Hi, we'd like you to design a remote control toy robot for our toy brand: a friendly, rounded little humanoid for children from five up, white and black with blue light in its face and chest. On command it should stride forwards and backwards, turn on the spot, swing its arms, turn its head, talk and play songs. Children should also be able to pose the arms outward by hand. A contract factory will build 100,000 a year, with ordinary screwdrivers, and they want to run the works before the body is closed.

Standing or walking, it has to stay within 260 mm high, 220 mm wide with the arms out and 120 mm deep, and under 600 g with batteries. It runs on 6 V from AA cells (IEC LR6). On a hard floor I want at least 50 mm/s when it strides and 100 mm/s flat out, and it mustn't topple when it stands on a 10° slope. The infrared handset is being done separately. It sends 940 nm light on a 38 kHz carrier, and the robot should obey it from 10 m.

Children will grab a leg, an arm or the head while it's moving and turn it the wrong way. That mustn't strip or break anything, and it should walk properly again afterwards. It has to pass EN 71-1 and EN 62115. For us that means a battery door that needs a tool and keeps its screw, and no moving gap that catches a finger: keep those under 5 mm over the whole travel.

## Design

**What the brief asks of the legs**

I plan on 510 g with cells, which is 5.0 N. The hardest cases are the whole weight on one foot, a 10° slope, and a child holding a limb that the motor is driving. The robot must also reverse and turn on the spot, so each side needs its own drive in both directions.

**Striding without balancing**

A robot that really steps must carry its weight over one foot. With legs 70 mm apart and feet 43 mm wide, the foot's inner edge is 13.6 mm from the middle. With the centre of mass about 93 mm up, the body would lean atan(13.6/93) = 8° at each step, and each leg would need another powered axis. Shuffling on one-way wheels takes one motor, but it can't reverse.

So both feet stay on the floor and roll. Each has a driven 29 mm wheel in the heel and a free 10 mm roller in the toe, 52 mm apart. The legs swing ±10° while the wheels carry the robot along. Driving the feet against each other should turn it.

The wheel motors could sit in the torso, but their drive would have to cross a swinging hip and ankle. I put them in the feet, where their weight also helps stability.

**Keeping the soles flat**

A rigid ankle would tilt the sole 10° and lift one end by 52 × tan 10° = 9 mm. A free ankle would let the torso fall. Each leg therefore hides a second link, parallel to it and 11 mm behind, which joins the torso to the foot. If the whole weight reaches the end of one foot's wheelbase, the link carries 5.0 × 26 / 10 = 13 N, since its lever shrinks to 10 mm at one end of the swing.

The link bows forward about 6 mm to clear the knee. A child who puts 50 N on a toe loads it with 50 × 43 / 10 = 215 N, which stresses the bow to about 75 MPa where it narrows above the knee. Acetal yields at about 65 and sintered steel at about 200, so the link is steel, 3 mm thick with a spine. Its 3 mm pin stands out 6.6 mm from the middle of its outer seat and sees 215 × 6.6 / 2.65 = 535 MPa. A soft pin could bend there, so this one is hardened, and yields only above 1,000 MPa.

The linkage's weakness is slack. The plays add up to about 0.44 mm, and atan(0.44/11) is 2.3° of rocking from end to end. The weight normally seats the joints, and the controller starts and stops on a 0.3 s ramp.

**One gearbox, used three times**

Each foot and the chest get the same unit: a 130-size motor and three 4:1 spur stages, 64:1 in all. At 0.7 mN·m and 73% efficiency it gives 33 mN·m, and 65 at the current limit.

- **Wheels:** 33 mN·m on a 14.5 mm radius is 2.3 N a foot. A 10° slope needs 5.0 × sin 10° = 0.9 N for the whole robot. At 6,000 motor rpm the wheel turns at 94 rpm, or 142 mm/s.
- **Stride:** at 47 crank rpm a foot moves at up to 51 mm/s relative to the body. Walking at 74 mm/s therefore asks 125 mm/s of a wheel, within its 142.
- **Hips:** dragging a tyre with half the weight at a friction of 0.5 takes 1.25 N × 49 mm = 61 mN·m. Through the 2.5 mm cranks, both legs need about 22 of the 33 mN·m. A grippier floor uses the peak.

Module 0.5 gears alternate between acetal and polyamide, so that unlike plastics mesh. The two compound gears turn on 1.5 mm steel pins, and a 2.5 mm hexagon steel axle carries the output. In a foot, the wheel's hub has its own bearing in the inner shell.

**One motor moves legs, arms and head**

Separate motors for arms and neck would add gearboxes and wires. Instead, two opposed cranks drive a polyamide rocker at each hip. A pin 34.2 mm above the hip swings the shoulder crank by ±20°. A finger on the left shoulder crank works between two horns on the neck and turns the head about 15° each way.

Each rocker has two bearings 14 mm apart: a sleeve on a shared 3 mm steel pin, and a journal in the torso wall. Polyamide swells in damp air, so the journal is 7.92 mm in an 8.12 mm bore. The cost is some tilt at the hip.

**Joints that let go**

A rigid drive could strip when a child forces a leg. Greased O-rings act as slip clutches at hips, shoulders and neck. The hips' should let go at about 0.2 N·m, well above the 61 mN·m they must drive. That puts 0.2 / 0.0119 = 17 N on the crank pin, under the 26 N the motor can push. A forced leg stops at 10.7° on the link's steel pin, and the next stride sets it back.

Shoulders and neck slip at about 50 mN·m. Lugs stop the head at 17°, so that its wires can't wind up. Two more rings in each shoulder ball hold the arm where a child sets it, over 32°.

**Shells and moulds**

At 100,000 a year the plastic pieces are injection moulded. Head and torso are ABS with 1.8 mm walls, and the limbs have about 1.6 mm. They split front to rear, the legs and feet side to side, so that each half draws straight and traps its mechanism. Visor, chest window and dome are blue polycarbonate. Tyres are TPE, stretched on acetal wheels.

A drum on each foot fills the shin's hem, so that no wide gap opens as the ankle rocks.

Cell contacts are stamped and springs coiled, both nickel plated. Axles are cut from drawn hexagon wire. The links are moulded from steel powder and sintered. Motors, speaker, switch, lamps, O-rings, pins and the 41 tapping screws are bought.

**Cells, boards and wires**

Four AA cells in series give 6 V. They lie across a bay in the back, behind a door with a captive screw. The main board in front of the bay carries a fuse, a guard against reversed cells, the slide switch, voice chip and motor bridges.

The infrared receiver stands under the dome, the highest point. The speaker, 28 mm and 8 ohm, sits in the back of the head behind 22 ohms. Fresh cells at 6.4 V then give it (6.4/30)² × 8 = 0.36 W, under its 0.5 W.

Ten wires pass through the hollow neck post. It is slit, so that the soldered harness is laid in from the side. Two wires run down each leg, with slack at hip and ankle.

**Building and opening it**

A separate chassis would add a large moulding, so the rear torso shell carries the works. Feet, legs, arms and head are built as units. The rear shell lies on its back, the legs go into open slots, the arms and head swing in, and the chest gearbox slides into the rockers' forks. All plugs face the front, so the works run before the front shell goes on with five screws. Service reverses this.

**Check against the brief**

- **Size:** met. It is 230 mm high (limit 260), about 190 wide with the arms fully out (220), and about 105 deep at full stride (120).
- **Mass:** met on the estimate of 510 g against 600, with 19 g of it in the steel links; first mouldings must be weighed. The steel that the rockers' shafts still need, below, replaces about 1 cm³ of plastic and adds 1 × 6.7 = 7 g.
- **Speed:** met by calculation, 74 mm/s striding against 50, and 142 flat out against 100.
- **10° slope:** to be tested. The weight's line moves 93 × tan 10° = 16 mm, with 26 mm of wheelbase each way. I expect about 12°.
- **Infrared at 10 m:** to be tested, above all from behind, since the receiver faces forward. If it falls short there, a second one must face back.
- **Forced limbs:** not met yet. The rings protect the driven directions, but their grip varies and relaxes with age, and has to be tested. A forced arm must be turned back by hand. Nothing relieves a sideways wrench on a leg. The steel link and its hardened pin bear 50 N on a toe, but the pin's seat in the torso may be crushed: the 215 N on the link puts 215 × 12.8 / 6.2 = 444 N on the outer seat, or 49 MPa, which is more than ABS can be trusted with. Before release, the rocker's shaft must be steel from the hip pin to the leg, with a thread for the hip screw, and the seats of both pins reinforced. How the polyamide rocker grips that shaft, and what carries the seats' load beside the cell contacts, has to be worked out. The thigh's seat on the shaft and the link's boss in the foot must then be checked for these loads, and a leg forced every way without damage. The model below still has the polyamide shaft and the unreinforced seats.
- **Finger gaps under 5 mm:** missed at the hands. The thumb is about 16 mm from the thigh with the arm at rest, and 1 mm when a child lowers it. The arm's lower stop must be moved so that it can't close on a finger. The other gaps are to be tested with a gauge over the whole travel.
- **EN 71-1 and EN 62115:** to be tested. The door needs a screwdriver and keeps its screw.
- **6 V from AA cells, movements, sound, light and hand-posed arms:** met, but for two points. Arms and head move only with the legs; please say whether that will do, or they need their own motors. Turning on the spot drags the rollers sideways, so a tyre needs √(31² + 52²) / 31 = 2 times a roller's grip. Both grips have to be measured, and balls replace the rollers if the tyres' is too low.
- **100,000 a year, screwdriver assembly and a run before closing:** met, but for some joints. Eye and chest lamps, speaker, window, collar and ankle discs also need glue, the leads are soldered, and pinions, axles and link pins are press fits. The factory has yet to be asked whether it does these.

design.py (build123d, millimetres) builds the pieces and their assembly, and ends with product, the parts list, where each made piece names the folder of its shop programs. Its other words: bodies: what moves as one, the first standing still; joins: how the copies of a body hold; joints: a tree, each at 0 in the pose drawn; stops: copies that meet at the end of a range; loops: pins that close a linkage; couples: gears, screws, belts and cables; followers: pushed along until they touch; rolls: how it runs on the floor; cables: drawn only; order: each copy with the way it comes from, and how far; show: about six seconds of the product at work; along: threaded on before the wire is fixed; pushed: stays until it is moved on; yearly: how many are made in a year; spec: the ratings, loads, sizes and flows of such a product; drives: what moves each axis; tools: tool points with their payload. Part 1 of 4:

FILE: design.py
"""Infrared walking toy robot: moulded shells, a geared motor in each foot and one in the chest."""

import functools
import math
from bisect import bisect
from itertools import accumulate

from build123d import *


# Mouldings
WALL = 1.8  # head and torso
THIN = 1.6  # limbs, lenses and ribs
DRAFT, RIB_DRAFT = 0.7, 0.6
RELIEF, BEVEL = 0.6, 1  # depth of panel lines and height of raised panels; width of their edges
FIT = 0.1  # gap at each face of a trapped piece
RUN = 0.25  # play on the diameter of a plain bearing
SNUG = 0.12  # the same at hips, ankles and links, which hold the robot upright
LEAD_IN = 0.3  # chamfer on pegs and bores
LIP_IN, LIP_H = 0.9, 1.2  # stepped joint of head and torso
GATE_POCKET_D, GATE_SINK = 2.4, 0.5  # a pocket in a hub's end keeps the stub of its gate under the thrust face
GEAR_GATE_X, ROLLER_GATE_X = 1.4, 1.7  # from the hub's axis

# Tapping screws 2.6 and 2.2; each engages two diameters or more
SCREW_D, SCREW_L = 2.6, 8
PILOT, CLEAR, BOSS_D, WELL_D, TUBE_D = 2.1, 2.9, 5.2, 5.6, 8.4
SPIGOT = 1  # a boss enters the other half so far
SEAT = SPIGOT + THIN  # from the seam to the screw's head
SCREW_HEADS = {SCREW_D: (4.9, 2.16), 2.2: (4.2, 1.83)}  # diameter and height
SMALL_D, SMALL_L, SMALL_PILOT, SMALL_CLEAR, SMALL_BOSS = 2.2, 6.5, 1.75, 2.4, 4.4
VISOR_PILOT = 1.95  # wider in polycarbonate, which cracks round a tight screw
PEG_D = 2

# Friction rings: O-rings to ISO 3601, squeezed by a sixth
CORD, GLAND, GLAND_W = 1.8, 1.5, 2.25
HIP_GLAND = 1.4  # the hips' rings drive the legs, and are squeezed further
NECK_BORE, CLUTCH_BORE, SPREAD_BORE, HIP_BORE = 8.5, 7.1, 5.3, 8.5
NECK_SEAT, CLUTCH_SEAT = (bore + CORD - GLAND for bore in (NECK_BORE, CLUTCH_BORE))

# Axes: heights above the floor, and distances from the middle
HEIGHT = 230
HEAD_Z = 179
SHOULDER_X, SHOULDER_Z = 41.2, 124
LEG_X, HIP_Z, ANKLE_Z = 35.2, 74, 25
STRIDE, SWING, HIP_STOP, NECK_STOP = 10, 20, 10.7, 17  # degrees each way at hips and shoulders, and to the stops of legs and neck; the head is driven through 15
SPREAD = (-18, 14)  # of the arms, set by hand

# Head, about its centre; outlines are (x, z), the right half of a symmetric figure
HEAD_A, HEAD_R = 62, 42.5  # an ellipsoid turned about the ear axis
EAR_X, EAR_R, EAR_TIP = 57, 15.3, 62
EAR_FLANGE_X, EAR_FLANGE_R, EAR_FLANGE_T = 52.8, 16.8, 1.3
NECK_RING_R, NECK_RING_Z = 15, -43.2
VISOR_TOP, VISOR_CHIN = [(23, 17.2), (27.2, 24.8), (39.3, 18.7), (41.5, -5.7)], -13.6
LENS = THIN + FIT  # depth of the beds for visor and chest window
VISOR_SCREWS, VISOR_BOSS_Y = [(0, 13.3), (0, -10.2)], 33.5
VISOR_PEGS = [(30.5, 19), (37.7, -3.5)]
EYE, EYE_FLOOR, EYE_CUP = (23, 3), 28, (4.5, 12.5, 13)  # cup: radius at its floor and mouth, depth
BROW = [(20.5, 22.5), (23, 26), (33, 37), (33, 46)]
CHEEK = [(21, -9), (26.3, -9), (29.5, -21), (34.5, -32), (37.5, -40), (32, -40), (28.8, -33), (24.3, -22)]
TEMPLE, SEAM_W = [(30.5, 22), (36, 27.5), (43.5, 36)], 1.4  # a panel line from the visor's horn to the seam
MOUTH = [(21, -19.5), (18.7, -24.7)]
CROWN = [(0, -29.3), (11, -28.3), (14, -24), (16, -16), (21.5, -6), (21.5, 6), (16, 16), (12, 22), (0, 23)]  # (x, y)
FLANGE, FLANGE_T = 1.8, 1.3  # of crown and collar, under the shells
CROWN_FOOT_X, CROWN_FOOT_Z = 21, 35
DOME_R, DOME_T, DOME_FLANGE_R = 10, 1.3, 11.3
DOME_BOARD_Z, DOME_BOARD_SIZE, DOME_SCREW_X = 32.5, (39, 16), 15.7
DOME_SCREWS = [(-DOME_SCREW_X, 0), (DOME_SCREW_X, 0)]
RECEIVER_Y, DOME_LAMP_Y, LEAD_PITCH, LEAD_HOLE = -2, 3.5, 2.54, 0.9
RECEIVER_PINS, DOME_LAMP_PINS = [(k * LEAD_PITCH, RECEIVER_Y) for k in (-1, 0, 1)], [(k * LEAD_PITCH, DOME_LAMP_Y) for k in (-0.5, 0.5)]
DOME_PADS = [((k - 1.5) * LEAD_PITCH, -5.4) for k in range(4)]  # 3.3 V, ground, signal, lamp
HEAD_SCREWS = [(x, z) for x in (-36, 36) for z in (-27, 27)]
NECK_SHELF_Z, NECK_SHELF_W = -35, 24
SPEAKER_Y, GRILLE_D, GRILLE = 37.4, 2.4, [(0, 1), (4.7, 6), (9.4, 12)]  # radius and count of the holes

# Neck post
POST_D, POST_BORE, POST_FLANGE_R, POST_SLIT = 9.5, 6, 7.5, 1.1
HUB_R, HUB_Z, HORN_Z = 6.6, (125.6, 132.6), 128.6
HORN_X, HORN_R = 8.4, 1.5
STOP_X, STOP_Y, STOP_H = (9.5, 12.5), 1.5, 2.4  # two lugs under the head keep its wires from being wound up

# Torso
TORSO = [(0, 135.1), (8, 135.1), (15, 135.4), (22.5, 136.8), (27, 135.8), (30.5, 132), (33.5, 124), (38, 111), (39.5, 98), (38.3, 85), (34.5, 75), (27.5, 66.8), (15, 59), (0, 56.5)]
TORSO_PEAK, TORSO_FULL = (0, 105), 2.8
CHEST_DEPTH = 34.5
BACK_DEPTH = 27
HIP_WALL, HIP_ROOM, HIP_RIB_TOP = 28.4, 15.7, 90.5
HIP_ROOM_REAR = 17.6
HIP_CUT = [(HIP_WALL, 50), (HIP_WALL, 77.5), (35, 81.5), (45, 94), (45, 50)]
WINDOW_TOP, WINDOW_SIDE, WINDOW_BOTTOM = 119, [(29.2, 113), (30.5, 104.5), (27.8, 96.7)], 90.2
WINDOW_PEGS, WINDOW_PEG_Y, CHEST_LAMP_Y = [(-25.5, 100), (25.5, 100)], 25.5, 28.5
YOKE, FLANK_SEAM = [(18.5, 123), (22, 126.2), (31, 125)], [(34.2, 104.6), (37.6, 104.6)]
BELLY = [(0, 59.8), (8, 60.8), (15, 64.5), (20.5, 70.5), (23.3, 78), (23.8, 86), (26, 90.5), (32.8, 95), (33.2, 103.5)]
VENTS, VENT_Z, VENT_SIZE = (23.2, 26.3, 29.4), 119.6, (5.4, 1.8)
COLLAR = [(0, -24), (14.5, -18.5), (16.5, -9), (17.2, 0)]  # (x, y)
COLLAR_SINK, FINGER_ROOM = 0.4, 6
SHOULDER_RIB, INNER_RIB, INNER_RIB_Z = 26.9, 20.1, (119.5, 127.5)  # inner faces of the shoulder's two bearings
TORSO_SHELF_W = 16
TORSO_SCREWS = [((-34.6, 99), 0), ((34.6, 99), 0), ((-12.3, 64.2), 0), ((-14, 123.8), 6), ((14, 123.8), 6)]  # place, and how far forward the halves meet
PIN_RIB_X, SEAT_RIB_X, SEAT_RIB_Y, SEAT_PLAY = 8.5, 19.9, 7.5, 0.06  # ribs in the back that carry the hip pin and the link pins
CLIP_Z, CLIP_Y, CLIP_W = 88.5, 11.3, 1.1  # a slit in the latter holds each leg's wires behind its rocker

# Cell bay for four AA cells (IEC LR6, 14.5 x 50.5 at most)
CELL_D, CELL_L, CELL_PITCH, CELL_Y, BAY_Z = 14.3, 50.3, 14.6, 25, 100
BAY_X, BAY_FLOOR, DOOR_Y = 27.7, 17.8, 32.6
PACK_X, PACK_Z, PACK_Y = 30.9, (68.3, 132.8), DOOR_Y + THIN
APRON_X, APRON_Z, APRON_Y = 17.4, 59.8, 24.2
DOOR_X, DOOR_SCREW, TAB_X, TAB_W, TAB_L = 28.7, (12, 63.7), 15, 6, 1.7
DOOR_SEAT, DOOR_SCREW_L = PACK_Y - 2.2, 13  # the screw's head lies flush; it engages 5.2
WASHER_D, WASHER_T, SLEEVE_BORE = 5, 0.5, 5.5  # a washer grips the screw, and has 5.7 of travel in the door's sleeve, so that the screw stays in the door
PLATE_T, PLATE_W, PLATE_H, PLATE_R = 0.4, 12, 14.4, 0.8
TAIL_W, TAIL_L, TAIL_DROP, TAIL_EYE, EYE_D, STRIP_PILOT = {1: 3.6, 2: 8}, 4.8, WALL + PLATE_T + 0.05, 3.4, 1.2, 1.5  # the tail's width goes by the cells touched
TAIL_SLANT, TAIL_WINDOW = 35, 3.3  # as stamped, a tail passes its window in the bay's floor; it is then pressed flat under the floor, and locks the contact in
PLATE_X, KEEPER_X, KEEPER_Y = 27.2, 26.05, 24  # face of the contacts; face and top of the ribs that hold them
DIMPLE_D, DIMPLE_H = 2.2, 0.6  # it meets a cell's shortest nub before the can meets the ribs
SPRING_D, SPRING_WIRE, SPRING_FREE = 4.5, 0.45, 6.5
SPRING_L = round(2 * PLATE_X - DIMPLE_H - CELL_L, 2)
ROWS = [BAY_Z + (k - 1.5) * CELL_PITCH for k in range(4)]
DIVIDERS = [BAY_Z + k * CELL_PITCH for k in (-1, 0, 1)]
PLATES = [(-1, ROWS[0], 1), (1, DIVIDERS[0], 2), (-1, DIVIDERS[1], 2), (1, DIVIDERS[2], 2), (-1, ROWS[3], 1)]  # side, height, cells touched
BAY_LOW, BAY_TOP = BAY_Z - 2 * CELL_PITCH, BAY_Z + 2 * CELL_PITCH

# Main board, places as (x, z)
BOARD_T, BOARD_Y = 1.6, 14
BOARD_STEPS = [(7.5, 62), (7.5, 78.3), (19.3, 78.3), (19.3, 93.5), (24, 93.5), (24, 118.3)]
BOARD_SCREWS = [(-19.5, DIVIDERS[1]), (15.5, DIVIDERS[0])]
SENSOR_AT = (21.4, 107)  # a reflex sensor sees the left rocker at the end of its stroke
SWITCH_Z, SWITCH_PITCH, SWITCH_HOLE, SWITCH_TRAVEL = 65.3, 4.7, 1.6, 4
PLUG_PITCH, PLUG_HOLE, PLUG_H = 2, 0.75, 8
PLUGS = {"cells": (-12, 88.4, 2), "left foot": (-4.8, 82, 2), "right foot": (-12, 82, 2), "stride": (-4.8, 88.4, 2), "chest": (2.4, 89.4, 2), "head": (-4.5, 95.5, 10)}  # place and ways; all lie open to the front, below the motor

# Gearbox, three alike: x runs from the axle to the motor, z along the shafts from the motor's face
MODULE, SHIFT, BACKLASH = 0.5, 0.5, 0.1
STAGES = [(8, 32), (8, 32), (9, 36)]  # teeth of pinion and wheel, from the motor on
SECOND_X, FIRST_X, MOTOR_X = accumulate(MODULE * sum(stage) / 2 for stage in reversed(STAGES))
RATIO = math.prod(wheel / pinion for pinion, wheel in STAGES)
LAYERS = [(5, 7.2), (2.3, 4.6), (-1.1, 2)]  # faces of the three wheels
CASE_T, AXLE_END_R, CASE_R, CASE_FLOOR, CASE_RIM, BLISTER_Z = 1.2, 10.7, 11.5, -1.5, 5, 7.7
CASE_END, STRAP_W = 9.4, 11
CASE_SCREWS = [(-8.3, -8.3), (41, 0)]  # at the ends, within the case's width
FOOTING, FOOTING_T = (6.5, -5.5), 2  # (x, z) of the screw in the slotted fin by which the chest's gearbox is fixed to the back
CASE_PEGS, CASE_PEG_D = [(-7.5, 0), (35.5, -7), (35.5, 7)], 3
PEG_FLOAT = 0.75  # in a foot, the peg by the axle locates the gearbox; the two by the motor lie in slots, so that the polyamide can swell
GEAR_PIN_D, GEAR_PIN_L, GEAR_PINS = 1.5, 14, [(FIRST_X, -4.9), (SECOND_X, -6.4)]  # place and lower end
AXLE_AF, AXLE_GRIP, AXLE_L, JOURNAL_D, JOURNAL_END = 2.5, 0.06, 38, 4.6, -4.5  # the hexagon carries the torque; walls trap the axle and what sits on it
LID_TOP = CASE_RIM + CASE_T

# Stride linkage
CHEST_BOX_X = 8.6
CRANK_REACH, CRANK_RISE = 14.4, 12  # of the crank's axis from the hips: distance, and degrees above straight ahead; the gearbox leans back as much
CRANK_R = round(CRANK_REACH * math.sin(math.radians(STRIDE)), 2)
CRANK_Y, CRANK_Z = -CRANK_REACH * math.cos(math.radians(CRANK_RISE)), HIP_Z + CRANK_REACH * math.sin(math.radians(CRANK_RISE))
CRANK_X, CRANK_HUB_D, PIN_D = (15, 20.1), 6.4, 3
ROCKER_X, ROCKER_L, ROCKER_W = (20.3, 22.8), 34.2, 7.4
FORK_W, FORK_END, FORK_PAST = 9, 15.9, 4.8  # the rocker's fork: width at its root, and centre of its round end; the shoulder crank's: length past the pin
HUB_D, HIP_PIN_L, SLEEVE_X, SLEEVE_D = 8, 32, PIN_RIB_X + THIN + 0.3, 5.6
HUB_SWELL = 0.08  # comes off the rocker's journal, which grows in damp air
HIP_SPIGOT, HIP_KEY, HIP_KEY_END, HIP_PAD, CAP_D = 6, 4.6, 33, 2.4, 13.2  # the leg sits on the spigot; the clutch cap is keyed on two flats
LEVER_X, FINGER_R = (23, 25.4), 6.9  # shoulder crank, and its finger that turns the neck
STUB_D, STUB_END_D, STUB_FLANGE_R = 8, 4.4, 6
CLUTCH_X, CLUTCH_R = INNER_RIB + THIN + FIT, 7
LINK_OFFSET, LINK_X, LINK_PIN_L, LINK_HEAD_D, LINK_EYE_D = (11, 4.5), (-3.2, -0.2), 18, 5.6, 8.4  # the loop's plays add to 0.44, which is 2.3 degrees from end to end; the weight stands between leg and link, and seats them
LINK_ROWS = [(31, 7.8, 14.2), (42, 3.6, 10.5), (51, 1, 9.2), (62.5, 0.9, 8.8), (66, 4.8, 10.4), (70, 8.2, 12.5), (78, 8.4, 13.5)]  # z, front, back
SPINE_W, SPINE_H = 2, 3
LINK_TOP, LINK_FOOT = (LINK_OFFSET[0], HIP_Z + LINK_OFFSET[1]), (LINK_OFFSET[0], ANKLE_Z + LINK_OFFSET[1])
PRESS_POST, PRESS_POST_D = 27, 3.6  # along the chest gearbox: its motor's end rests there on the back

# Arm, about the ball's centre, x outward
BALL_R = 12.5
BALL_RING = (10.5, 5.8)  # radius and height of the step round each face
BLADE_T, BLADE_R, BLADE_EDGES = 3, 7, (-38, 42)  # half of the upper arm's blade in the ball
TANG_T, TANG_R = 1.5, 5  # its tang in the forearm
UPPER_ARM = [(5, 9), (11, 10.3), (17, 8.8), (22, 4.6), (24, -2), (21, -8.5), (14, -10.6), (7, -8.5), (3, 0)]
UPPER_ARM_PEAK, UPPER_ARM_DEPTH = (16, 0), 8.5
UPPER_STRIPE, UPPER_STRIPE_W = [(13, 6.8), (15.4, 6), (17.5, 4.4)], 2
FOREARM = [(20.5, 4.3), (27.5, 4.6), (34, -0.4), (38.7, -7.5), (40.1, -14.8), (36.8, -21), (30, -25), (22, -25.4), (15.7, -22.8), (11, -16.3), (10.6, -9), (15.5, -2.5)]
FOREARM_PEAK, FOREARM_DEPTH = (25, -10), 13.5
HAND = [(31, -13), (38.5, -16), (43.9, -23), (46.6, -31), (46, -37.8), (43.2, -40.6), (36.5, -41.6), (32.4, -39.9), (28.4, -39.7), (23.3, -36.5), (21.8, -31), (22.1, -24), (25, -17)]
HAND_PEAK, HAND_DEPTH = (35, -30), 11.5
STRIPE, STRIPE_W = [(26.9, 0), (30.4, -1.9), (33.3, -4.6), (35.5, -8), (36.9, -11.8)], 2.4
KNUCKLE = [(42, -22.5), (44.3, -27.3), (41.8, -27.5), (40.2, -24.3)]
ARM_SCREW, HAND_SCREW = (27.3, -11.5), (35, -25)
CLAW_AT, CLAW_TILT, CLAW_PLATE = (33.6, -33.6), 14, (19.6, 13)  # plate inside the hand
FINGER = [(0, 0, 3.15), (-0.1, -6, 2.8), (-0.8, -11.5, 2), (-1.9, -16, 0.75)]  # shift, height and radius of its rings
THUMB = [(0, 0, 3.15), (0.1, -5, 2.8), (0.6, -9.5, 2.05), (1.5, -13.5, 0.8)]
FINGER_AT, THUMB_AT = (6.3, 3.3), (-6.4, 0)

# Leg and foot, from the seam down their front, x outward; outlines are (y, z)
THIGH_FRONT = [(0, 89), (-10.6, 84.6), (-15, 74), (-13.3, 64), (-8.5, 57), (0, 55)]
THIGH = THIGH_FRONT + [(8.5, 57), (13.8, 64), (16.9, 75.5), (12.3, 85.6)]  # fuller behind, round the link's head
THIGH_PORT = (2.5, 6)  # notch for the wires in the seam, under the torso's flank
THIGH_OUT, THIGH_IN, THIGH_EDGE = 14.3, 6.2, 3
KNEE = [(0, 66), (8, 65), (12.7, 61.7), (14, 57), (13, 51), (8, 47), (0, 46)]
KNEE_OUT, KNEE_IN = 13.6, 13.3
SHIN = [(11.5, -22.5, 27, 24.7), (22.5, -22.3, 26.5, 24.3), (33.5, -21, 24.5, 22.6), (44.5, -17.8, 19.5, 19.1), (55.5, -12.3, 12.3, 12.2)]  # z, front, back, half width
SHIN_FULL = 3.1
ARCH = [(0, 30.4), (11.2, 30), (11.8, 28.4), (16.5, 27.2), (20, 24.8), (21.8, 20.4), (22.3, 9)]  # (x, z)
TOE_CUT = [(-30, 9), (-8.5, 9), (-10, 16), (-12.5, 22.5), (-30, 22.5)]
HEEL_CUT = [(10.5, 9), (11.3, 23), (12.5, 28.5), (15, 31.8), (20.5, 36.2), (35, 38.5), (35, 9)]
SHIN_PANEL = [(13, 26), (10.3, 40), (8, 44), (4.5, 45.8), (0, 46.2)]  # (x, z)
KNEE_PAD = [(4.5, 52.8), (3.3, 58)]  # (x, z)
SHIN_STRIPE = [(-3.5, 48.5), (-7, 44), (-8.5, 38.5)]
THIGH_SCREW, THIGH_WELL_D, THIGH_SEAT = (-12.2, 76.3), 6.6, 2
SHIN_SCREWS = [(-15.3, 39), (15.3, 43.2)]  # the rear one
DISC_R, DISC_X, DISC_H, DISC_TILT, DISC_PEG_Y = 10, 23.4, 3.9, 7, 7.6
TRUNNION_D, TRUNNION_X, LUG_D = 6.4, (21.4, 23.3), 8.6
SOLE_Z, SOLE_T = 2, 1.3
TOE = [(-40.8, 1.5), (-43.5, 7), (-42, 13), (-36.8, 19), (-29.3, 23.1), (-20.5, 25.4), (-10, 26.3), (0, 23), (6, 12), (0, 2), (-15, -1.5), (-32, -1.3)]
TOE_PEAK, TOE_HALF = (-18, 10), 21.6
HEEL = [(-12, 0), (-19, 6), (-20.3, 15), (-18, 24), (-11, 28.4), (2, 29.8), (16, 31), (29, 31.6), (40.5, 29), (44.4, 17), (44, 6), (39, -0.4), (22, -1), (4, -1)]
HEEL_PEAK, HEEL_HALF = (8, 14), 21.2
CUFF = [(0, 21.7), (8, 21.2), (13, 19.7), (17, 16.9), (19.3, 13)]  # (x, radius) of the drum on the foot that fills the shin's hem, so that no finger gets under it
CUFF_Y, CUFF_TOP, CUFF_FOOT = 2.1, [(-19, 31.1), (21, 36)], 18  # its axis, its top, and where it ends inside the foot
WELT_Z, WELT_W, WELT_DEPTH = 6.4, 0.8, 0.35
TOE_CREASE, TOE_CREASE_X = [(-43, 13.3), (-31, 17.2)], 8.5
TOE_SCREW = (-36.2, 6.6)
LUG_SEAT, WIRE_SLOT = 0.2 - LINK_X[0] + THIN, (-2.2, 0.8)
FOOT_BOX_X, FOOT_BOX_TILT, AXLE_Y = 9.2, 1.7, 26
WHEEL_D, RIM_D, WHEEL_Z, WHEEL_HUB_D, WHEEL_END = 29, 24, (-18.5, -8), 6.4, (-26.5, -22)  # along the gearbox's z
TYRE_BORE = RIM_D - 0.5  # stretched on the rim
WHEEL_GAP = 10.4  # half of the opening in the sole
ROLLER_Y, ROLLER_D, ROLLER_L, ROLLER_PIN = -26, 10, 14, (2, 24)

# Bought: 130 motor, speaker, lamps, receiver, wire and slide switch
DC_MOTOR_D, DC_MOTOR_FLATS, DC_MOTOR_BODY, DC_MOTOR_CAP, DC_MOTOR_TABS = 20.1, 15.1, 25, 5, 3
DC_MOTOR_SHAFT, DC_MOTOR_SHAFT_L, DC_MOTOR_BOSS, DC_MOTOR_BOSS_H, DC_MOTOR_TAB_X = 2, 9, 6.1, 1.6, 6.6
MOTOR_TORQUE, MOTOR_PEAK, MOTOR_RPM, EFFICIENCY = 0.0007, 0.0014, 6000, 0.73  # N m: at best efficiency, and at the bridges' limit of 0.43 A; speed as pulsed, under load
SPEAKER_D, SPEAKER_H, SPEAKER_RIM, SPEAKER_RIM_H, SPEAKER_TRAY, SPEAKER_FLOOR, SPEAKER_CUP, SPEAKER_VENT = 28, 5, 2, 0.6, 2.6, 22, 13.5, 2.2
LAMPS = {3: 5.16, 5: 8.6}  # diameter and height
LAMP_FLANGE, LAMP_LEGS = 1, 4
RECEIVER, RECEIVER_LENS, RECEIVER_RISE = (5, 2.8, 6.95), 4, 4
WIRE_D, POWER_WIRE_D = 0.8, 1  # stranded, 30 and 26 AWG
SWITCH_L, SWITCH_W, SWITCH_H, SWITCH_LEVER = 12.7, 6.9, 8, (4, 3, 4)


FRONT, SIDE, PLAN = Plane.XZ, Plane.YZ, Plane.XY  # their normals point to -y, +x and +z


def both(half):
    """A symmetric outline from its right half."""
    return [*half, *((-x, y) for x, y in reversed(half) if x)]


def flipped(points):
    return [(-x, y) for x, y in reversed(points)]


def swell(n, wide, high, steps, lean):
    """Even steps along a quarter of a superellipse of fullness n, from its foot to its crown, as shares of its width and height; it leans in from the foot, for draft."""
    turns = [k * math.pi / 400 for k in range(201)]
    fine = [(math.cos(t) ** (2 / n) * (1 - math.tan(math.radians(lean)) * high / wide * math.sin(t) ** (2 / n)), math.sin(t) ** (2 / n)) for t in turns]
    run = [0, *accumulate(math.hypot((b[0] - a[0]) * wide, (b[1] - a[1]) * high) for a, b in zip(fine, fine[1:]))]
    spots = [(bisect(run, s := run[-1] * k / steps) - 1, s) for k in range(steps)]
    return [tuple(a + (b - a) * (s - run[i]) / (run[i + 1] - run[i]) for a, b in zip(fine[i], fine[i + 1])) for i, s in spots]


def contour(points, inset=0):
    """A closed curve through points, moved inward by inset."""
    curve = Edge.make_spline([Vector(*p) for p in points], periodic=True)
    if not inset:
        return curve
    turn = inset * math.copysign(1, sum(a[0] * b[1] - a[1] * b[0] for a, b in zip(points, points[1:] + points[:1])))
    spots = [k / (2 * len(points)) for k in range(2 * len(points))]
    return Edge.make_spline([curve @ t + Vector(0, 0, turn).cross(curve % t) for t in spots], periodic=True)


def pillow(plane, points, peak, height, n, inset=0, past=0.5):
    """A smooth half body that swells from an outline to its peak, on either side of the plane. With inset: the same under its skin, reaching past the plane."""
    rim, peak, way, high = contour(points, inset), Vector(*peak), math.copysign(1, height), abs(height) - inset
    wide, past = min((Vector(*p) - peak).length for p in points), past * (inset > 0)
    rings = [Wire([rim.scale(s, about=peak).moved(Pos(0, 0, way * (h * (high + past) - past)))]) for s, h in swell(n, wide, high, 10 if n < 4 else 14, 1.5)]
    return Solid.make_loft([plane * ring for ring in rings])


def prism(plane, sketch, start, end, draft=0):
    """A sketch drawn out from start to end along the plane's normal; with draft it grows on its way."""
    with BuildPart() as body:
        with BuildSketch(plane.offset(start)):
            add(sketch)
        extrude(amount=abs(end - start), dir=plane.z_dir * math.copysign(1, end - start), taper=-draft)
    return body.part


def post(plane, at, d, start, end, draft=DRAFT):
    """A boss, pin or hole, d across at start; with draft it grows toward end."""
    base = Plane(plane.from_local_coords((*at, start)), z_dir=plane.z_dir * math.copysign(1, end - start))
    if not draft:
        return Solid.make_cylinder(d / 2, abs(end - start), base)
    return Solid.make_cone(d / 2, d / 2 + abs(end - start) * math.tan(math.radians(draft)), abs(end - start), base)


def peg(plane, at, d, start, end):
    """A pin with a lead-in at its end."""
    long = abs(end - start)
    profile = [(0, 0), (d / 2, 0), (d / 2, long - LEAD_IN), (d / 2 - LEAD_IN, long), (0, long)]
    return Plane(plane.from_local_coords((*at, start)), z_dir=plane.z_dir * math.copysign(1, end - start)) * turned(profile)


def hole(plane, at, d, start, end, draft=0):
    """A hole with a lead-in at its mouth; with draft it narrows toward its end."""
    deep = abs(end - start)
    profile = [(0, -0.2), (d / 2 + LEAD_IN + 0.2, -0.2), (d / 2, LEAD_IN), (d / 2 - deep * math.tan(math.radians(draft)), deep), (0, deep)]
    return Plane(plane.from_local_coords((*at, start)), z_dir=plane.z_dir * math.copysign(1, end - start)) * turned(profile)


def grown(points, grow):
    """A polygon's corners, anticlockwise, with each side moved outward."""
    if sum(a[0] * b[1] - a[1] * b[0] for a, b in zip(points, points[1:] + points[:1])) < 0:
        points = points[::-1]
    corners = [Vector(*p) for p in points]
    normals = [(b - a).normalized().cross(Vector(0, 0, 1)) for a, b in zip(corners, corners[1:] + corners[:1])]
    return [p + (m + n) * (grow / (1 + m.dot(n))) for p, m, n in zip(corners, normals[-1:] + normals, normals)]


def figure(points, grow=0, radius=0, bows=()):
    """A polygon, grown outward, with rounded corners; the points named in bows are the middles of arcs."""
    corners = grown(points, grow)
    bowed = [any((p - Vector(*b)).length < 1e-6 for b in bows) for p in grown(points, 0)]
    edges = []
    for k, p in enumerate(corners):
        after, beyond = (k + 1) % len(corners), (k + 2) % len(corners)
        if not bowed[k]:
            edges.append(Edge.make_three_point_arc(p, corners[after], corners[beyond]) if bowed[after] else Edge.make_line(p, corners[after]))
    with BuildSketch() as outline:
        add(Face(Wire(edges)))
        if radius:
            fillet(outline.vertices(), radius)
    return outline.sketch


def oblong(x0, x1, y0, y1, radius=0):
    return figure([(x0, y0), (x1, y0), (x1, y1), (x0, y1)], radius=radius)


def hexagon(across_flats, turn=0):
    with BuildSketch() as outline:
        RegularPolygon(across_flats / 2, 6, major_radius=False, rotation=turn)
    return outline.sketch


def turned(profile, axis=Axis.Z):
    """A profile of (radius, height) turned about z, or one of (x, radius) about x."""
    with BuildPart() as body:
        with BuildSketch(FRONT):
            add(figure(profile))
        revolve(axis=axis)
    return body.part


def band(points, width):
    """The outline of a strip along a line of points, with pointed ends."""
    path = [Vector(*p) for p in points]
    ways = [(b - a).normalized() for a, b in zip(path, path[1:])]
    sides = [(u + v).cross(Vector(0, 0, width / 2 / (1 + u.dot(v)))) for u, v in zip(ways[:1] + ways, ways + ways[-1:])]
    corners = [path[0] - ways[0] * width / 3, *(p + s for p, s in zip(path, sides)), path[-1] + ways[-1] * width / 3, *(p - s for p, s in zip(path[::-1], sides[::-1]))]
    return [(p.X, p.Y) for p in corners]


def skin_cut(plane, outline, start, end, under, draft=0):
    """All of an outline's prism that lies outside a body: it cuts a recess down to that body."""
    return prism(plane, outline, start, end, draft) - under


def depth(body, plane, at):
    """How far a body, or its mirror image, stands out from the plane at a place."""
    for x in (at[0] + 0.01, -at[0] - 0.01):
        if hits := body.find_intersection_points(Axis(plane.from_local_coords((x, at[1], 0)), plane.z_dir)):
            return max(abs(plane.to_local_coords(point).Z) for point, _ in hits)
    return 0


def bevelled(plane, points, low, high, bevel, way):
    """A polygon's prism, whose sides slope outward by bevel between two skins."""
    def ring(grow, height):
        corners = grown(points, grow)
        sides = [[a + (b - a) * k / 4 for k in range(5)] for a, b in zip(corners, corners[1:] + corners[:1])]
        return Wire([Edge.make_spline([plane.from_local_coords((p.X, p.Y, way * height((p.X, p.Y)))) for p in side], parameters=[0, 1, 2, 3, 4]) for side in sides])

    half = bevel / 2
    return Solid.make_loft([ring(-half, lambda at: -8), ring(-half, lambda at: depth(low, plane, at) - 0.15), ring(half, lambda at: depth(high, plane, at) + 0.15), ring(half, lambda at: 55)], ruled=True)


def sunk(plane, points, skin, way=1):
    """What a recess takes off a skin; skin gives the body at a depth under it."""
    return bevelled(plane, points, skin(RELIEF), skin(0), BEVEL, way) - skin(RELIEF)


def raised(plane, points, skin, way=1):
    """A panel that stands proud of a skin."""
    return bevelled(plane, points, skin(0), skin(-RELIEF), -1.5 * BEVEL, way) & skin(-RELIEF)


def mirrored(piece, plane=SIDE):
    with BuildPart() as other:
        mirror(piece, about=plane)
    return other.part


def lip(outline, way):
    """The tongue on a front shell's rim (1), or the rebate that takes it in the rear shell (-1); outline gives the rim, moved inward."""
    gap = FIT * (way < 0)
    with BuildSketch() as ring:
        add(Face(Wire([outline(LIP_IN - gap)])))
        add(Face(Wire([outline(WALL + 0.6 + gap)])), mode=Mode.SUBTRACT)
    return prism(FRONT, ring.sketch, 0.3, -LIP_H - 2 * gap)


def well(plane, at, way, seat=SEAT, grow=0, d=WELL_D):
    """The hollow in which a screw's head lies, in the half on that side of the plane."""
    return post(plane, at, d + 2 * grow, way * (seat - grow), way * 45)


def screw_holes(plane, at, way, meet=SPIGOT):
    """The socket for the other half's boss, and the hole for the screw's shank."""
    return [post(plane, at, BOSS_D - 0.3 + 2 * FIT, way * meet, way * (meet - 2 * SPIGOT), 0), post(plane, at, CLEAR, way * (meet - 1), way * (meet + THIN + 1), 0)]


def spigot(plane, at):
    """The end of a boss, which enters the other half."""
    return peg(plane, at, BOSS_D - 0.3, 0.5, -SPIGOT)


def pilot(plane, at, start, end, d=PILOT):
    """A cored hole for a tapping screw."""
    return hole(plane, at, d, start, end, RIB_DRAFT)


# Head


@functools.cache
def skull(inset=0, way=1):
    """The head's ellipsoid, under its skin by inset; it is turned from the side that faces away from that half."""
    with BuildPart() as body:
        with BuildSketch():
            Ellipse(HEAD_A - inset, HEAD_R - inset)
            Rectangle(3 * HEAD_A, 2 * HEAD_R, align=(Align.CENTER, Align.MIN if way > 0 else Align.MAX), mode=Mode.INTERSECT)
        revolve(axis=Axis.X)
    return body.part


def skull_depth(x, z, inset=0):
    return math.sqrt((HEAD_R - inset) ** 2 * (1 - (x / (HEAD_A - inset)) ** 2) - z * z)


def visor_outline(grow=0):
    return figure([*VISOR_TOP, (0, VISOR_CHIN), *flipped(VISOR_TOP)], grow, 1, [(0, VISOR_CHIN)])


def head_form(way, inset=0):
    """The front (1) or rear (-1) half of the head, under its skin by inset."""
    ring, floor = NECK_RING_R - inset, NECK_RING_Z + inset
    with BuildPart() as body:
        add(skull(inset, way))
        add(turned([(0, floor), (ring, floor + 0.3), (ring, floor + 12), (0, floor + 12)]).rotate(Axis.Z, 90 * way))
        if not inset:
            add(raised(FRONT, both(BROW), lambda under: skull(under, way), way))
            add([prism(FRONT, oblong(s * STOP_X[0], s * STOP_X[1], floor - STOP_H, floor + 0.8), -way, way * STOP_Y) for s in (1, -1)])
        add(prism(FRONT, oblong(-EAR_X + 1.5 * inset, EAR_X - 1.5 * inset, -50, 50), -way * (LIP_H + 0.3) * bool(inset), way * 50, -DRAFT), mode=Mode.INTERSECT)
        if way > 0:
            add(skin_cut(FRONT, visor_outline(inset - FIT), 15, 50, skull(LENS + inset), RIB_DRAFT), mode=Mode.SUBTRACT)
            small, large, deep = EYE_CUP
            for x in (-EYE[0], EYE[0]):
                add(Solid.make_cone(small + 0.6 * inset, large + 1.2 * inset, deep + inset, Plane((x, inset - EYE_FLOOR, EYE[1]), z_dir=FRONT.z_dir)), mode=Mode.SUBTRACT)
            add([post(FRONT, at, SMALL_BOSS + 0.4 + 1.6 * inset, VISOR_BOSS_Y - inset, HEAD_R - 1) for at in VISOR_SCREWS], mode=Mode.SUBTRACT)
    return body.part


def head_notches(way):
    """Openings in the seam for crown, ears and neck."""
    crown = prism(PLAN, figure(both(CROWN), radius=2), 22, HEAD_R + 2) - skull(WALL + 1)
    ears = [post(SIDE, (0, 0), 2 * (EAR_R + FIT), s * (EAR_FLANGE_X + 0.5), s * (EAR_X + 1), 0) for s in (1, -1)]
    neck = [post(PLAN, (0, 0), d, z - 1, z + 3, 0) for d, z in ((POST_D + RUN, NECK_RING_Z), (NECK_SEAT + 2 * GLAND, NECK_SHELF_Z))]
    return [crown, *ears, *neck]


def head_rim(inset):
    return Edge.make_ellipse(HEAD_A - inset, HEAD_R - inset)


def head_lip(way):
    """The lip runs round the rim, between the ears and clear of the neck."""
    reach = EAR_FLANGE_X - 3 + FIT * (way < 0)
    return lip(head_rim, way) & prism(FRONT, oblong(-reach, reach, NECK_RING_Z + 6.5 - FIT * (way < 0), 50), 5, -5)


def head_room(way):
    """The hollow of a head shell, less its shelves, ribs and bosses."""
    with BuildPart() as room:
        add(head_form(way, WALL))
        ribs = [oblong(-NECK_SHELF_W / 2, NECK_SHELF_W / 2, NECK_SHELF_Z, NECK_SHELF_Z + THIN)]
        for s in (1, -1):
            ribs.append(oblong(s * (CROWN_FOOT_X - 0.2), s * 34, CROWN_FOOT_Z - THIN, CROWN_FOOT_Z - 2 * FIT))
            ribs.append(oblong(s * (EAR_FLANGE_X - THIN), s * (EAR_FLANGE_X - 0.3), -30, 30))
        add([prism(FRONT, rib, -2 * way, way * 30, RIB_DRAFT) for rib in ribs], mode=Mode.SUBTRACT)
        add([post(SIDE, (0, 0), 2 * EAR_R - 4, s * (EAR_FLANGE_X - 3), s * (EAR_FLANGE_X + 1), 0) & prism(FRONT, oblong(-60, 60, -30, 30), -way * 0.5, way * 30) for s in (1, -1)])
        add([post(FRONT, at, BOSS_D if way > 0 else TUBE_D, -way, way * 35) for at in HEAD_SCREWS], mode=Mode.SUBTRACT)
        if way < 0:
            add(Plane((0, SPEAKER_Y, 0), z_dir=(0, 1, 0)) * turned([(12, 8), (12.1, 0), (14.15, 0), (14.3, -2.4), (15.5, -2.4), (15.7, 8)]), mode=Mode.SUBTRACT)  # speaker seat
    return room.part


@functools.cache
def make_head_front():
    with BuildPart() as shell:
        add(head_form(1))
        add([sunk(FRONT, panel, skull) for panel in (CHEEK, flipped(CHEEK), both(MOUTH), band(TEMPLE, SEAM_W), band(flipped(TEMPLE), SEAM_W))], mode=Mode.SUBTRACT)
        add(head_lip(1))
        add(head_room(1), mode=Mode.SUBTRACT)
        add([spigot(FRONT, at) for at in HEAD_SCREWS])
        add(head_notches(1), mode=Mode.SUBTRACT)
        add([pilot(FRONT, at, -SPIGOT, skull_depth(*at, WALL) - 1.5) for at in HEAD_SCREWS], mode=Mode.SUBTRACT)
        add([post(FRONT, at, SMALL_CLEAR, VISOR_BOSS_Y - 3, VISOR_BOSS_Y + 1, 0) for at in VISOR_SCREWS], mode=Mode.SUBTRACT)
        add([post(FRONT, at, PEG_D + 2 * FIT, 20, 40, 0) for at in both(VISOR_PEGS)], mode=Mode.SUBTRACT)
        add([post(FRONT, at, 5.05, EYE_FLOOR - 3, EYE_FLOOR + 1, 0) for at in both([EYE])], mode=Mode.SUBTRACT)  # 5 mm lamps
    return shell.part


@functools.cache
def make_head_rear():
    with BuildPart() as shell:
        add(head_form(-1))
        add(head_room(-1), mode=Mode.SUBTRACT)
        add(head_lip(-1), mode=Mode.SUBTRACT)
        add(head_notches(-1), mode=Mode.SUBTRACT)
        for at in HEAD_SCREWS:
            add([well(FRONT, at, -1), *screw_holes(FRONT, at, -1)], mode=Mode.SUBTRACT)
        with BuildSketch(FRONT.offset(-SPEAKER_Y)):  # speaker grille
            for radius, count in GRILLE:
                with PolarLocations(radius, count):
                    Circle(GRILLE_D / 2)
        extrude(amount=-10, mode=Mode.SUBTRACT)
    return shell.part


@functools.cache
def make_visor():
    with BuildPart() as visor:
        add(prism(FRONT, visor_outline(-FIT), 15, 50))
        add(skull(-FIT), mode=Mode.INTERSECT)
        add(skull(THIN), mode=Mode.SUBTRACT)
        add([post(FRONT, at, SMALL_BOSS, VISOR_BOSS_Y, 50) & skull(THIN / 2) for at in VISOR_SCREWS])
        add([post(FRONT, at, PEG_D - FIT, skull_depth(*at, LENS + WALL) - 1, 50) & skull(THIN / 2) for at in both(VISOR_PEGS)])
        add([pilot(FRONT, at, VISOR_BOSS_Y, skull_depth(*at, 1), VISOR_PILOT) for at in VISOR_SCREWS], mode=Mode.SUBTRACT)
    return visor.part


def crown_room(inset=WALL, rim=-THIN):
    """What lies under the crown plate."""
    return (prism(PLAN, figure(both(CROWN), rim, 1), 10, 50) & skull(inset)) + skull(inset + FIT + FLANGE_T)


@functools.cache
def make_crown():
    seat = DOME_BOARD_Z + BOARD_T
    with BuildPart() as crown:
        add(prism(PLAN, figure(both(CROWN), -FIT, 2), 26, 50, -RIB_DRAFT) & skull())
        add(prism(PLAN, figure(both(CROWN), FLANGE, 3), 14, 50) & skull(WALL + FIT))
        add(crown_room(), mode=Mode.SUBTRACT)
        under = [post(PLAN, (0, 0), 2 * DOME_FLANGE_R + 1, seat + DOME_T + 2 * FIT, 50)]
        under += [post(PLAN, at, SMALL_BOSS, seat, 50) for at in DOME_SCREWS]
        add([feature & skull(1) for feature in under])
        add([prism(PLAN, oblong(s * CROWN_FOOT_X, s * (CROWN_FOOT_X + THIN), -4, 4), CROWN_FOOT_Z, 50, DRAFT) & skull(WALL + 0.7) for s in (1, -1)])
        add(post(PLAN, (0, 0), 2 * (DOME_R + FIT), HEAD_R + 1, seat), mode=Mode.SUBTRACT)
        add([pilot(PLAN, at, seat, seat + 5.6, SMALL_PILOT) for at in DOME_SCREWS], mode=Mode.SUBTRACT)
    return crown.part


@functools.cache
def make_dome():
    low, inner = DOME_BOARD_Z + BOARD_T + FIT - (HEIGHT - HEAD_Z - DOME_R), DOME_R - DOME_T
    with BuildPart() as dome:
        with BuildSketch(FRONT):
            with BuildLine():
                CenterArc((0, 0), DOME_R, 0, 90)
                CenterArc((0, 0), inner, 0, 90)
                Line((0, inner), (0, DOME_R))
                Polyline((DOME_R, 0), (DOME_R + FIT, low + DOME_T), (DOME_FLANGE_R, low + DOME_T), (DOME_FLANGE_R, low), (inner + FIT, low), (inner, 0))
            make_face()
        revolve(axis=Axis.Z)
    return dome.part


@functools.cache
def make_ear():
    """A domed cap along z, from its flange."""
    rim, tip = EAR_X + 1.2 - EAR_FLANGE_X, EAR_TIP - EAR_FLANGE_X
    with BuildPart() as ear:
        with BuildSketch(FRONT):
            with BuildLine():
                Polyline((EAR_R - THIN - 0.1, rim - 1.2), (EAR_R - THIN, 0), (EAR_FLANGE_R, 0), (EAR_FLANGE_R, EAR_FLANGE_T), (EAR_R, EAR_FLANGE_T), (EAR_R - 0.1, rim - 0.5), (EAR_R - 0.7, rim + 0.1), (EAR_R - 1.6, rim + 0.1))
                TangentArc((0, tip), (EAR_R - 1.6, rim + 0.1), tangent=(1, 0))
                TangentArc((0, tip - THIN), (EAR_R - THIN - 0.1, rim - 1.2), tangent=(1, 0))
                Line((0, tip), (0, tip - THIN))
            make_face()
        revolve(axis=Axis.Z)
    return ear.part


GROOVE_Z = HEAD_Z + NECK_SHELF_Z - FIT
POST_Z = (HUB_Z[0] - THIN - 0.8, GROOVE_Z + GLAND_W + 1.2)
HORN_Y = PIN_D / 2 + HORN_R + 0.15


def post_bore():
    return post(PLAN, (0, 0), POST_BORE - 0.3, POST_Z[1] + 1, POST_Z[0] - 1, RIB_DRAFT)


@functools.cache
def make_neck_post():
    """Hollow and slit, so that the head's ready-made harness is laid in from the side. Two horns take the shoulder crank's finger; the ring in its groove turns the head, and slips when a child forces it"""
    r, seat, floor = POST_D / 2, NECK_SEAT / 2, HEAD_Z + NECK_RING_Z + WALL + 0.25

    def flange(radius, low):
        return [(r, low), (radius, low + 0.05), (radius, low + 1.3), (r, low + 1.35)]

    with BuildPart() as neck:
        add(turned([(0, POST_Z[0]), (r, POST_Z[0]), *flange(HUB_R, HUB_Z[0]), *flange(HUB_R, HUB_Z[1] - 1.3), *flange(POST_FLANGE_R, floor), *flange(POST_FLANGE_R, GROOVE_Z - 1.35)[:3],
                    (seat, GROOVE_Z), (seat, GROOVE_Z + GLAND_W), (seat + 0.9, GROOVE_Z + GLAND_W + 0.05), (seat + 0.9, POST_Z[1] - LEAD_IN), (seat + 0.9 - LEAD_IN, POST_Z[1]), (0, POST_Z[1])]))
        with BuildSketch(PLAN.offset(HORN_Z)):
            for s in (1, -1):
                with Locations((HORN_X, s * HORN_Y)):
                    Circle(HORN_R)
                add(oblong(0, HORN_X, s * (HORN_Y - HORN_R), s * (HORN_Y + HORN_R)))
        extrude(amount=HUB_Z[1] - HORN_Z - 0.2)
        add([post_bore(), prism(SIDE, oblong(-POST_SLIT / 2, POST_SLIT / 2, POST_Z[0] - 1, POST_Z[1] + 1), -2, -POST_FLANGE_R - 1, 1.5)], mode=Mode.SUBTRACT)
    return neck.part


@functools.cache
def make_dome_board():
    with BuildPart() as board:
        with BuildSketch():
            Rectangle(*DOME_BOARD_SIZE)
            with Locations(*DOME_SCREWS):
                Circle(SMALL_CLEAR / 2, mode=Mode.SUBTRACT)
            with Locations(*RECEIVER_PINS, *DOME_LAMP_PINS, *DOME_PADS):
                Circle(LEAD_HOLE / 2, mode=Mode.SUBTRACT)
        extrude(amount=BOARD_T)
    return board.part


# Torso


def window_outline(grow=0):
    top, bottom = (0, WINDOW_TOP), (0, WINDOW_BOTTOM)
    return figure([top, *WINDOW_SIDE, bottom, *flipped(WINDOW_SIDE)], grow, 2, [top, bottom, *both(WINDOW_SIDE[1:2])])


@functools.cache
def trunk(way, inset=0):
    """The chest (1) or the back (-1), under its skin by inset."""
    return pillow(FRONT, both(TORSO), TORSO_PEAK, CHEST_DEPTH if way > 0 else -BACK_DEPTH, TORSO_FULL, inset, LIP_H + 0.3 if inset == WALL else 0.5)


def chest(inset):
    return trunk(1, inset)


def torso_rim(inset):
    return contour(both(TORSO), inset)


def bay(grow=0):
    return prism(FRONT, oblong(-BAY_X - grow, BAY_X + grow, BAY_LOW - grow, BAY_TOP + grow), grow - BAY_FLOOR, -PACK_Y - 1, RIB_DRAFT)


def torso_form(way, inset=0):
    with BuildPart() as body:
        add(trunk(way, inset))
        if way > 0 and not inset:
            add(raised(FRONT, both(BELLY), chest))
        add([prism(FRONT, figure(cut, 0.85 * inset), -2 * way, way * 40, DRAFT) for cut in (HIP_CUT, flipped(HIP_CUT))], mode=Mode.SUBTRACT)
        if way > 0:
            add(skin_cut(FRONT, window_outline(inset), 20, 50, trunk(1, LENS + inset)), mode=Mode.SUBTRACT)
        else:  # the pack for the cells, and the apron for the switch under it
            add(prism(FRONT, oblong(1.9 * inset - PACK_X, PACK_X - 1.9 * inset, PACK_Z[0] + inset, PACK_Z[1] - inset, 3.8 - inset), -1, -PACK_Y if not inset else inset - BAY_FLOOR - 0.2, -RIB_DRAFT))
            add(prism(FRONT, oblong(inset - APRON_X, APRON_X - inset, APRON_Z + inset, BAY_LOW + 2, 4 - inset), -4, inset - APRON_Y, -DRAFT))
            add(bay(inset), mode=Mode.SUBTRACT)
    return body.part


def thigh_room(way, side):
    """The recess in the flank in which the top of the thigh turns."""
    lean = math.radians(DRAFT)
    wall, steps = Plane((side * (HIP_WALL + 0.05), 0, HIP_Z), (0, 0, 1), (side * math.cos(lean), way * math.sin(lean), 0)), []
    for radius, start in [(HIP_ROOM, 0)] + [(HIP_ROOM_REAR, 0.7)] * (way < 0):
        with BuildSketch() as thigh:
            Circle(radius)
            if way > 0:
                add(oblong(HIP_CUT[1][1] - HIP_Z - 0.5, 20, -20, 20), mode=Mode.INTERSECT)
            else:  # on down, past the corner of the cell pack
                Rectangle(10, 2 * radius, align=(Align.MAX, Align.CENTER))
        steps.append(prism(wall, thigh.sketch, start, 13))
    return steps


def pin_seat(y, z, mouth):
    """A slot, open to the front and flared at its mouth, in which a pin lies."""
    r, flare = (PIN_D + SEAT_PLAY) / 2, 0.5
    side = [(y, r), (mouth + 2 * flare, r), (mouth - flare, r + 1.5 * flare)]
    return figure([(y + r, z), *((a, z + b) for a, b in side), *((a, z - b) for a, b in reversed(side))], bows=[(y + r, z)])


def pin_ribs(side):
    """The back carries the hip pin and a link's pin on them; the link's inner one also clips the leg's wires."""
    y, z = LINK_TOP
    hip = prism(FRONT, oblong(side * PIN_RIB_X, side * (PIN_RIB_X + THIN - 0.2), HIP_Z - 3.6, HIP_Z + 3.6), 1.8, 1 - BAY_FLOOR, RIB_DRAFT)
    inner = prism(FRONT, oblong(side * SEAT_RIB_X, side * (SEAT_RIB_X + THIN), z - 4.5, CLIP_Z + 3), -SEAT_RIB_Y, 1 - BAY_FLOOR, RIB_DRAFT)
    outer = prism(FRONT, oblong(side * (HIP_WALL - WALL - 1.2), side * (HIP_WALL - 1), z - 4.5, z + 4.5), -SEAT_RIB_Y, 1 - BAY_FLOOR, RIB_DRAFT)
    clip = figure([(CLIP_Y, CLIP_Z - CLIP_W / 2), (CLIP_Y, CLIP_Z + CLIP_W / 2), (SEAT_RIB_Y - 1, CLIP_Z + CLIP_W / 2 + FIT), (SEAT_RIB_Y - 1, CLIP_Z - CLIP_W / 2 - FIT)])
    across = lambda outline: prism(SIDE, outline, 0, side * SHOULDER_X)
    return [hip - across(pin_seat(0, HIP_Z, -1.8)), inner - across(pin_seat(y, z, SEAT_RIB_Y)) - across(clip), outer - across(pin_seat(y, z, SEAT_RIB_Y))]


def stop_notches(way):
    """The lugs under the head swing in them, and meet their ends."""
    reach = Vector(STOP_X[1], STOP_Y).rotate(Axis.Z, NECK_STOP).Y
    return [prism(FRONT, oblong(s * (STOP_X[0] - 1.3), s * (STOP_X[1] + 0.5), HUB_Z[1] - 1, HUB_Z[1] + 5), -way, way * reach, -RIB_DRAFT) for s in (1, -1)]

def torso_notches(way):
    """Openings in the seam for neck, shoulders and hips."""
    notches = [post(PLAN, (0, 0), POST_D + RUN, HUB_Z[0] - 4, 140, 0)]
    if way > 0:
        notches.append(prism(PLAN, figure(both(COLLAR)[:4] + [(COLLAR[-1][0], 3), (-COLLAR[-1][0], 3)] + both(COLLAR)[4:]), HUB_Z[0] + 1.1, 140))
    else:
        notches += stop_notches(way)
    for s in (1, -1):
        notches.append(Solid.make_sphere(BALL_R + 0.45, Plane((s * SHOULDER_X, 0, SHOULDER_Z), (0, way, 0), (0, 0, 1))))
        notches.append(post(SIDE, (0, SHOULDER_Z), STUB_D + RUN, s * (SHOULDER_RIB - 1), s * SHOULDER_X, 0))
        notches.append(post(SIDE, (0, SHOULDER_Z), STUB_END_D + RUN, s * (INNER_RIB - 1), s * (INNER_RIB + 3), 0))
        notches.append(post(SIDE, (0, HIP_Z), HUB_D + SNUG, s * (HIP_WALL - 2.5), s * (HIP_WALL + 1), 0))
        notches += thigh_room(way, s)
        if way < 0:
            notches.append(prism(SIDE, pin_seat(*LINK_TOP, 0), s * (HIP_WALL - 2.5), s * (HIP_WALL + 1)))
    return notches


def torso_lip(way):
    """The lip runs down each flank and round the belly."""
    gap = FIT * (way < 0)
    runs = [oblong(-HIP_WALL + 4 - gap, HIP_WALL - 4 + gap, 50, 70), *(oblong(s * 33, s * 42, low - gap, high + gap) for s in (1, -1) for low, high in ((91, 94.5), (103.5, 110)))]
    ring = lip(torso_rim, way)
    return [ring & prism(FRONT, run, 5, -5) for run in runs]


def cradle():
    """The rib of the front shell in which the chest gearbox lies, the two that hold it sideways, and a fork that carries the far crank."""
    x = CHEST_BOX_X + CASE_FLOOR + 1.5
    with BuildSketch() as seat:
        add(case_outline(-FIT))
        add(figure([(-AXLE_END_R - 2 * FIT, 3), (MOTOR_X + CASE_END + 2 * FIT, 8), (MOTOR_X + CASE_END + 7, -30), (-AXLE_END_R - 7, -30)]))
    ribs = [prism(FRONT, oblong(x, x + 1.3, 60, 121), 11.5, 40, RIB_DRAFT) - prism(CHEST_BOX, seat.sketch, -5, 5)]
    for face, way in ((CHEST_BOX_X + CASE_FLOOR - CASE_T - FIT - 0.1, -1), (CHEST_BOX_X + LID_TOP + FIT + 0.1, 1)):
        ribs.append(prism(FRONT, oblong(face, face + way * 1.3, CRANK_Z - 3, CRANK_Z + 7), 7.5 - CRANK_Y, 40, RIB_DRAFT))
    x, r = -CRANK_X[0] - 1.2, (CRANK_HUB_D + 0.05 + RUN) / 2
    bearing = figure([(CRANK_Y, CRANK_Z - r), (0, CRANK_Z - r - 0.3), (0, CRANK_Z + r + 0.3), (CRANK_Y, CRANK_Z + r), (CRANK_Y - r, CRANK_Z)], bows=[(CRANK_Y - r, CRANK_Z)])
    ribs.append(prism(FRONT, oblong(x, x - THIN, CRANK_Z - r - 5, CRANK_Z + r + 5), -CRANK_Y - 2.5, 40, RIB_DRAFT) - prism(SIDE, bearing, 0, 2 * x))
    return ribs


def chest_supports():
    """The tips of the post and of the screw boss on which the back carries the chest gearbox."""
    edge = AXLE_END_R + (CASE_R - AXLE_END_R) * PRESS_POST / MOTOR_X
    return Vector(CHEST_BOX_X + 1.7, *seen_from_side(CHEST_BOX, (PRESS_POST, -edge - 0.45, 0))), CHEST_BOX.from_local_coords((FOOTING[0], 0, FOOTING[1])) + Vector(0, FOOTING_T / 2, 0)


def footing_core(grow=0):
    """It hollows that boss from the cell bay."""
    _, (x, y, z) = chest_supports()
    return post(FRONT, (x, z), 2.2 + 2 * grow, grow - y - SMALL_L - 0.5, -BAY_FLOOR - 0.1, 1)


def torso_room(way):
    """The hollow of a torso shell, less its ribs and bosses."""
    with BuildPart() as room:
        add(torso_form(way, WALL))
        ribs = [oblong(-TORSO_SHELF_W / 2, TORSO_SHELF_W / 2, HUB_Z[0] - THIN, HUB_Z[0] - 2 * FIT)]
        for s in (1, -1):
            ribs.append(oblong(s * (HIP_WALL - WALL), s * (HIP_WALL + 0.2), 60, HIP_RIB_TOP))
            ribs.append(oblong(s * TORSO_SCREWS[1][0][0], s * 40, TORSO_SCREWS[1][0][1] - 0.9, TORSO_SCREWS[1][0][1] + 0.9))
            ribs.append(oblong(s * SHOULDER_RIB, s * (SHOULDER_RIB + WALL), SHOULDER_Z - BALL_R, 140))
            ribs.append(oblong(s * INNER_RIB, s * (INNER_RIB + THIN - 0.1), *INNER_RIB_Z))
        add([prism(FRONT, rib, -2 * way, way * 36, RIB_DRAFT) for rib in ribs], mode=Mode.SUBTRACT)
        if way > 0:
            add([post(FRONT, at, BOSS_D, ahead or -2, 40, RIB_DRAFT) for at, ahead in TORSO_SCREWS], mode=Mode.SUBTRACT)
            add(cradle(), mode=Mode.SUBTRACT)
            add(post(FRONT, TORSO_PEAK, 5.4, CHEST_LAMP_Y, 40), mode=Mode.SUBTRACT)
        else:
            add([post(FRONT, at, TUBE_D, 2, -30, RIB_DRAFT) for at, _ in TORSO_SCREWS], mode=Mode.SUBTRACT)
            add(post(FRONT, DOOR_SCREW, BOSS_D, DOOR_SCREW_L + 2 - DOOR_SEAT, -30, RIB_DRAFT), mode=Mode.SUBTRACT)
            x, z = TORSO_SCREWS[2][0]
            add(prism(FRONT, oblong(x - 2.8, x + 2.8, z, BAY_LOW - 1), WALL + 0.3 - BAY_FLOOR, -30, RIB_DRAFT), mode=Mode.SUBTRACT)  # ties the lowest well to the bay
    return room.part


@functools.cache
def make_torso_front():
    long, wide = VENT_SIZE
    lines = [band([*flipped(YOKE), *YOKE], SEAM_W), band(FLANK_SEAM, SEAM_W), band(flipped(FLANK_SEAM), SEAM_W)]
    lines += [band([(x, VENT_Z + s * (long - wide) / 2) for s in (1, -1)], wide) for x in VENTS]
    with BuildPart() as shell:
        add(torso_form(1))
        add([sunk(FRONT, line, chest) for line in lines], mode=Mode.SUBTRACT)
        add(torso_lip(1))
        add(torso_room(1), mode=Mode.SUBTRACT)
        add([spigot(FRONT.offset(ahead), at) for at, ahead in TORSO_SCREWS])
        for s in (1, -1):  # a tongue shuts the link's pin into its slot
            tongue = oblong(s * (HIP_WALL - WALL), s * (HIP_WALL - 0.05), HIP_Z + (HUB_D + SNUG) / 2 + 0.05, LINK_TOP[1] + PIN_D / 2 - 0.05)
            add(prism(FRONT, tongue, 0, (PIN_D + SEAT_PLAY) / 2 - LINK_TOP[0], -RIB_DRAFT))
        add(torso_notches(1), mode=Mode.SUBTRACT)
        add([pilot(FRONT, at, ahead - SPIGOT, depth(trunk(1, WALL), FRONT, at) - 1.5) for at, ahead in TORSO_SCREWS], mode=Mode.SUBTRACT)
        add([post(FRONT, at, PEG_D + 2 * FIT, 20, 40, 0) for at in WINDOW_PEGS], mode=Mode.SUBTRACT)
        add(post(FRONT, TORSO_PEAK, 3.05, 20, 40, 0), mode=Mode.SUBTRACT)  # 3 mm lamp
    return shell.part


def tab_channels():
    """They run up the bay's top wall, and leave a bridge over each of the door's tabs."""
    return [prism(FRONT, oblong(x - TAB_W / 2 - 0.2, x + TAB_W / 2 + 0.2, BAY_TOP - 0.5, BAY_TOP + TAB_L + 0.1), FIT - DOOR_Y - 0.2, 6 - BAY_FLOOR, RIB_DRAFT) for x in (-TAB_X, TAB_X)]


def plate_width(cells):
    return PLATE_W + (cells - 1) * CELL_PITCH


def keepers(side, z, cells):
    """Two grooved ribs on the bay's end wall; a contact slides down between them."""
    half = plate_width(cells) / 2
    with BuildPart() as ribs:
        add([prism(FRONT, oblong(side * KEEPER_X, side * (BAY_X + 0.8), z + s * (half - 1.5), z + s * (half + 1.5)), -KEEPER_Y, 0.5 - BAY_FLOOR, RIB_DRAFT) for s in (1, -1)])
        add(prism(FRONT, oblong(side * PLATE_X, side * (PLATE_X + PLATE_T), z - half + 0.04, z + half - 0.04), 1 - BAY_FLOOR, -DOOR_Y, RIB_DRAFT), mode=Mode.SUBTRACT)
    return ribs.part


def tail_windows():
    """Each steps down into the ribs under the floor, as the stamped tail slants."""
    back, windows = PLATE_X + PLATE_T, []
    for side, z, cells in PLATES:
        for outer, inner, wide, deep in ((back + 0.05, back - 1.5, 0.2, 3.5), (back - 1.15, back - TAIL_WINDOW, 0.25, 5.6)):
            half = TAIL_W[cells] / 2 + wide
            windows.append(prism(FRONT, oblong(side * inner, side * outer, z - half, z + half), deep - BAY_FLOOR, -BAY_FLOOR - 0.5, RIB_DRAFT))
    return windows


def door_ear():
    """The outline round the door's screw."""
    (x, z), r = DOOR_SCREW, TUBE_D / 2
    return figure([(x + r, BAY_LOW), (x - r, BAY_LOW), (x - r, z), (x, z - r), (x + r, z)], bows=[(x, z - r)])


def torso_wells(grow=0):
    """Those in the flanks open to the side, so that no feather edge is left."""
    wells = [well(FRONT, at, -1, SEAT - ahead, grow) for at, ahead in TORSO_SCREWS]
    for (x, z), _ in TORSO_SCREWS[:2]:
        with BuildSketch() as mouth:
            SlotCenterPoint((x + math.copysign(4, x), z), (x, z), WELL_D + 0.4 + 2 * grow)
        wells.append(prism(FRONT, mouth.sketch, grow - 7, -30, RIB_DRAFT))
    return wells
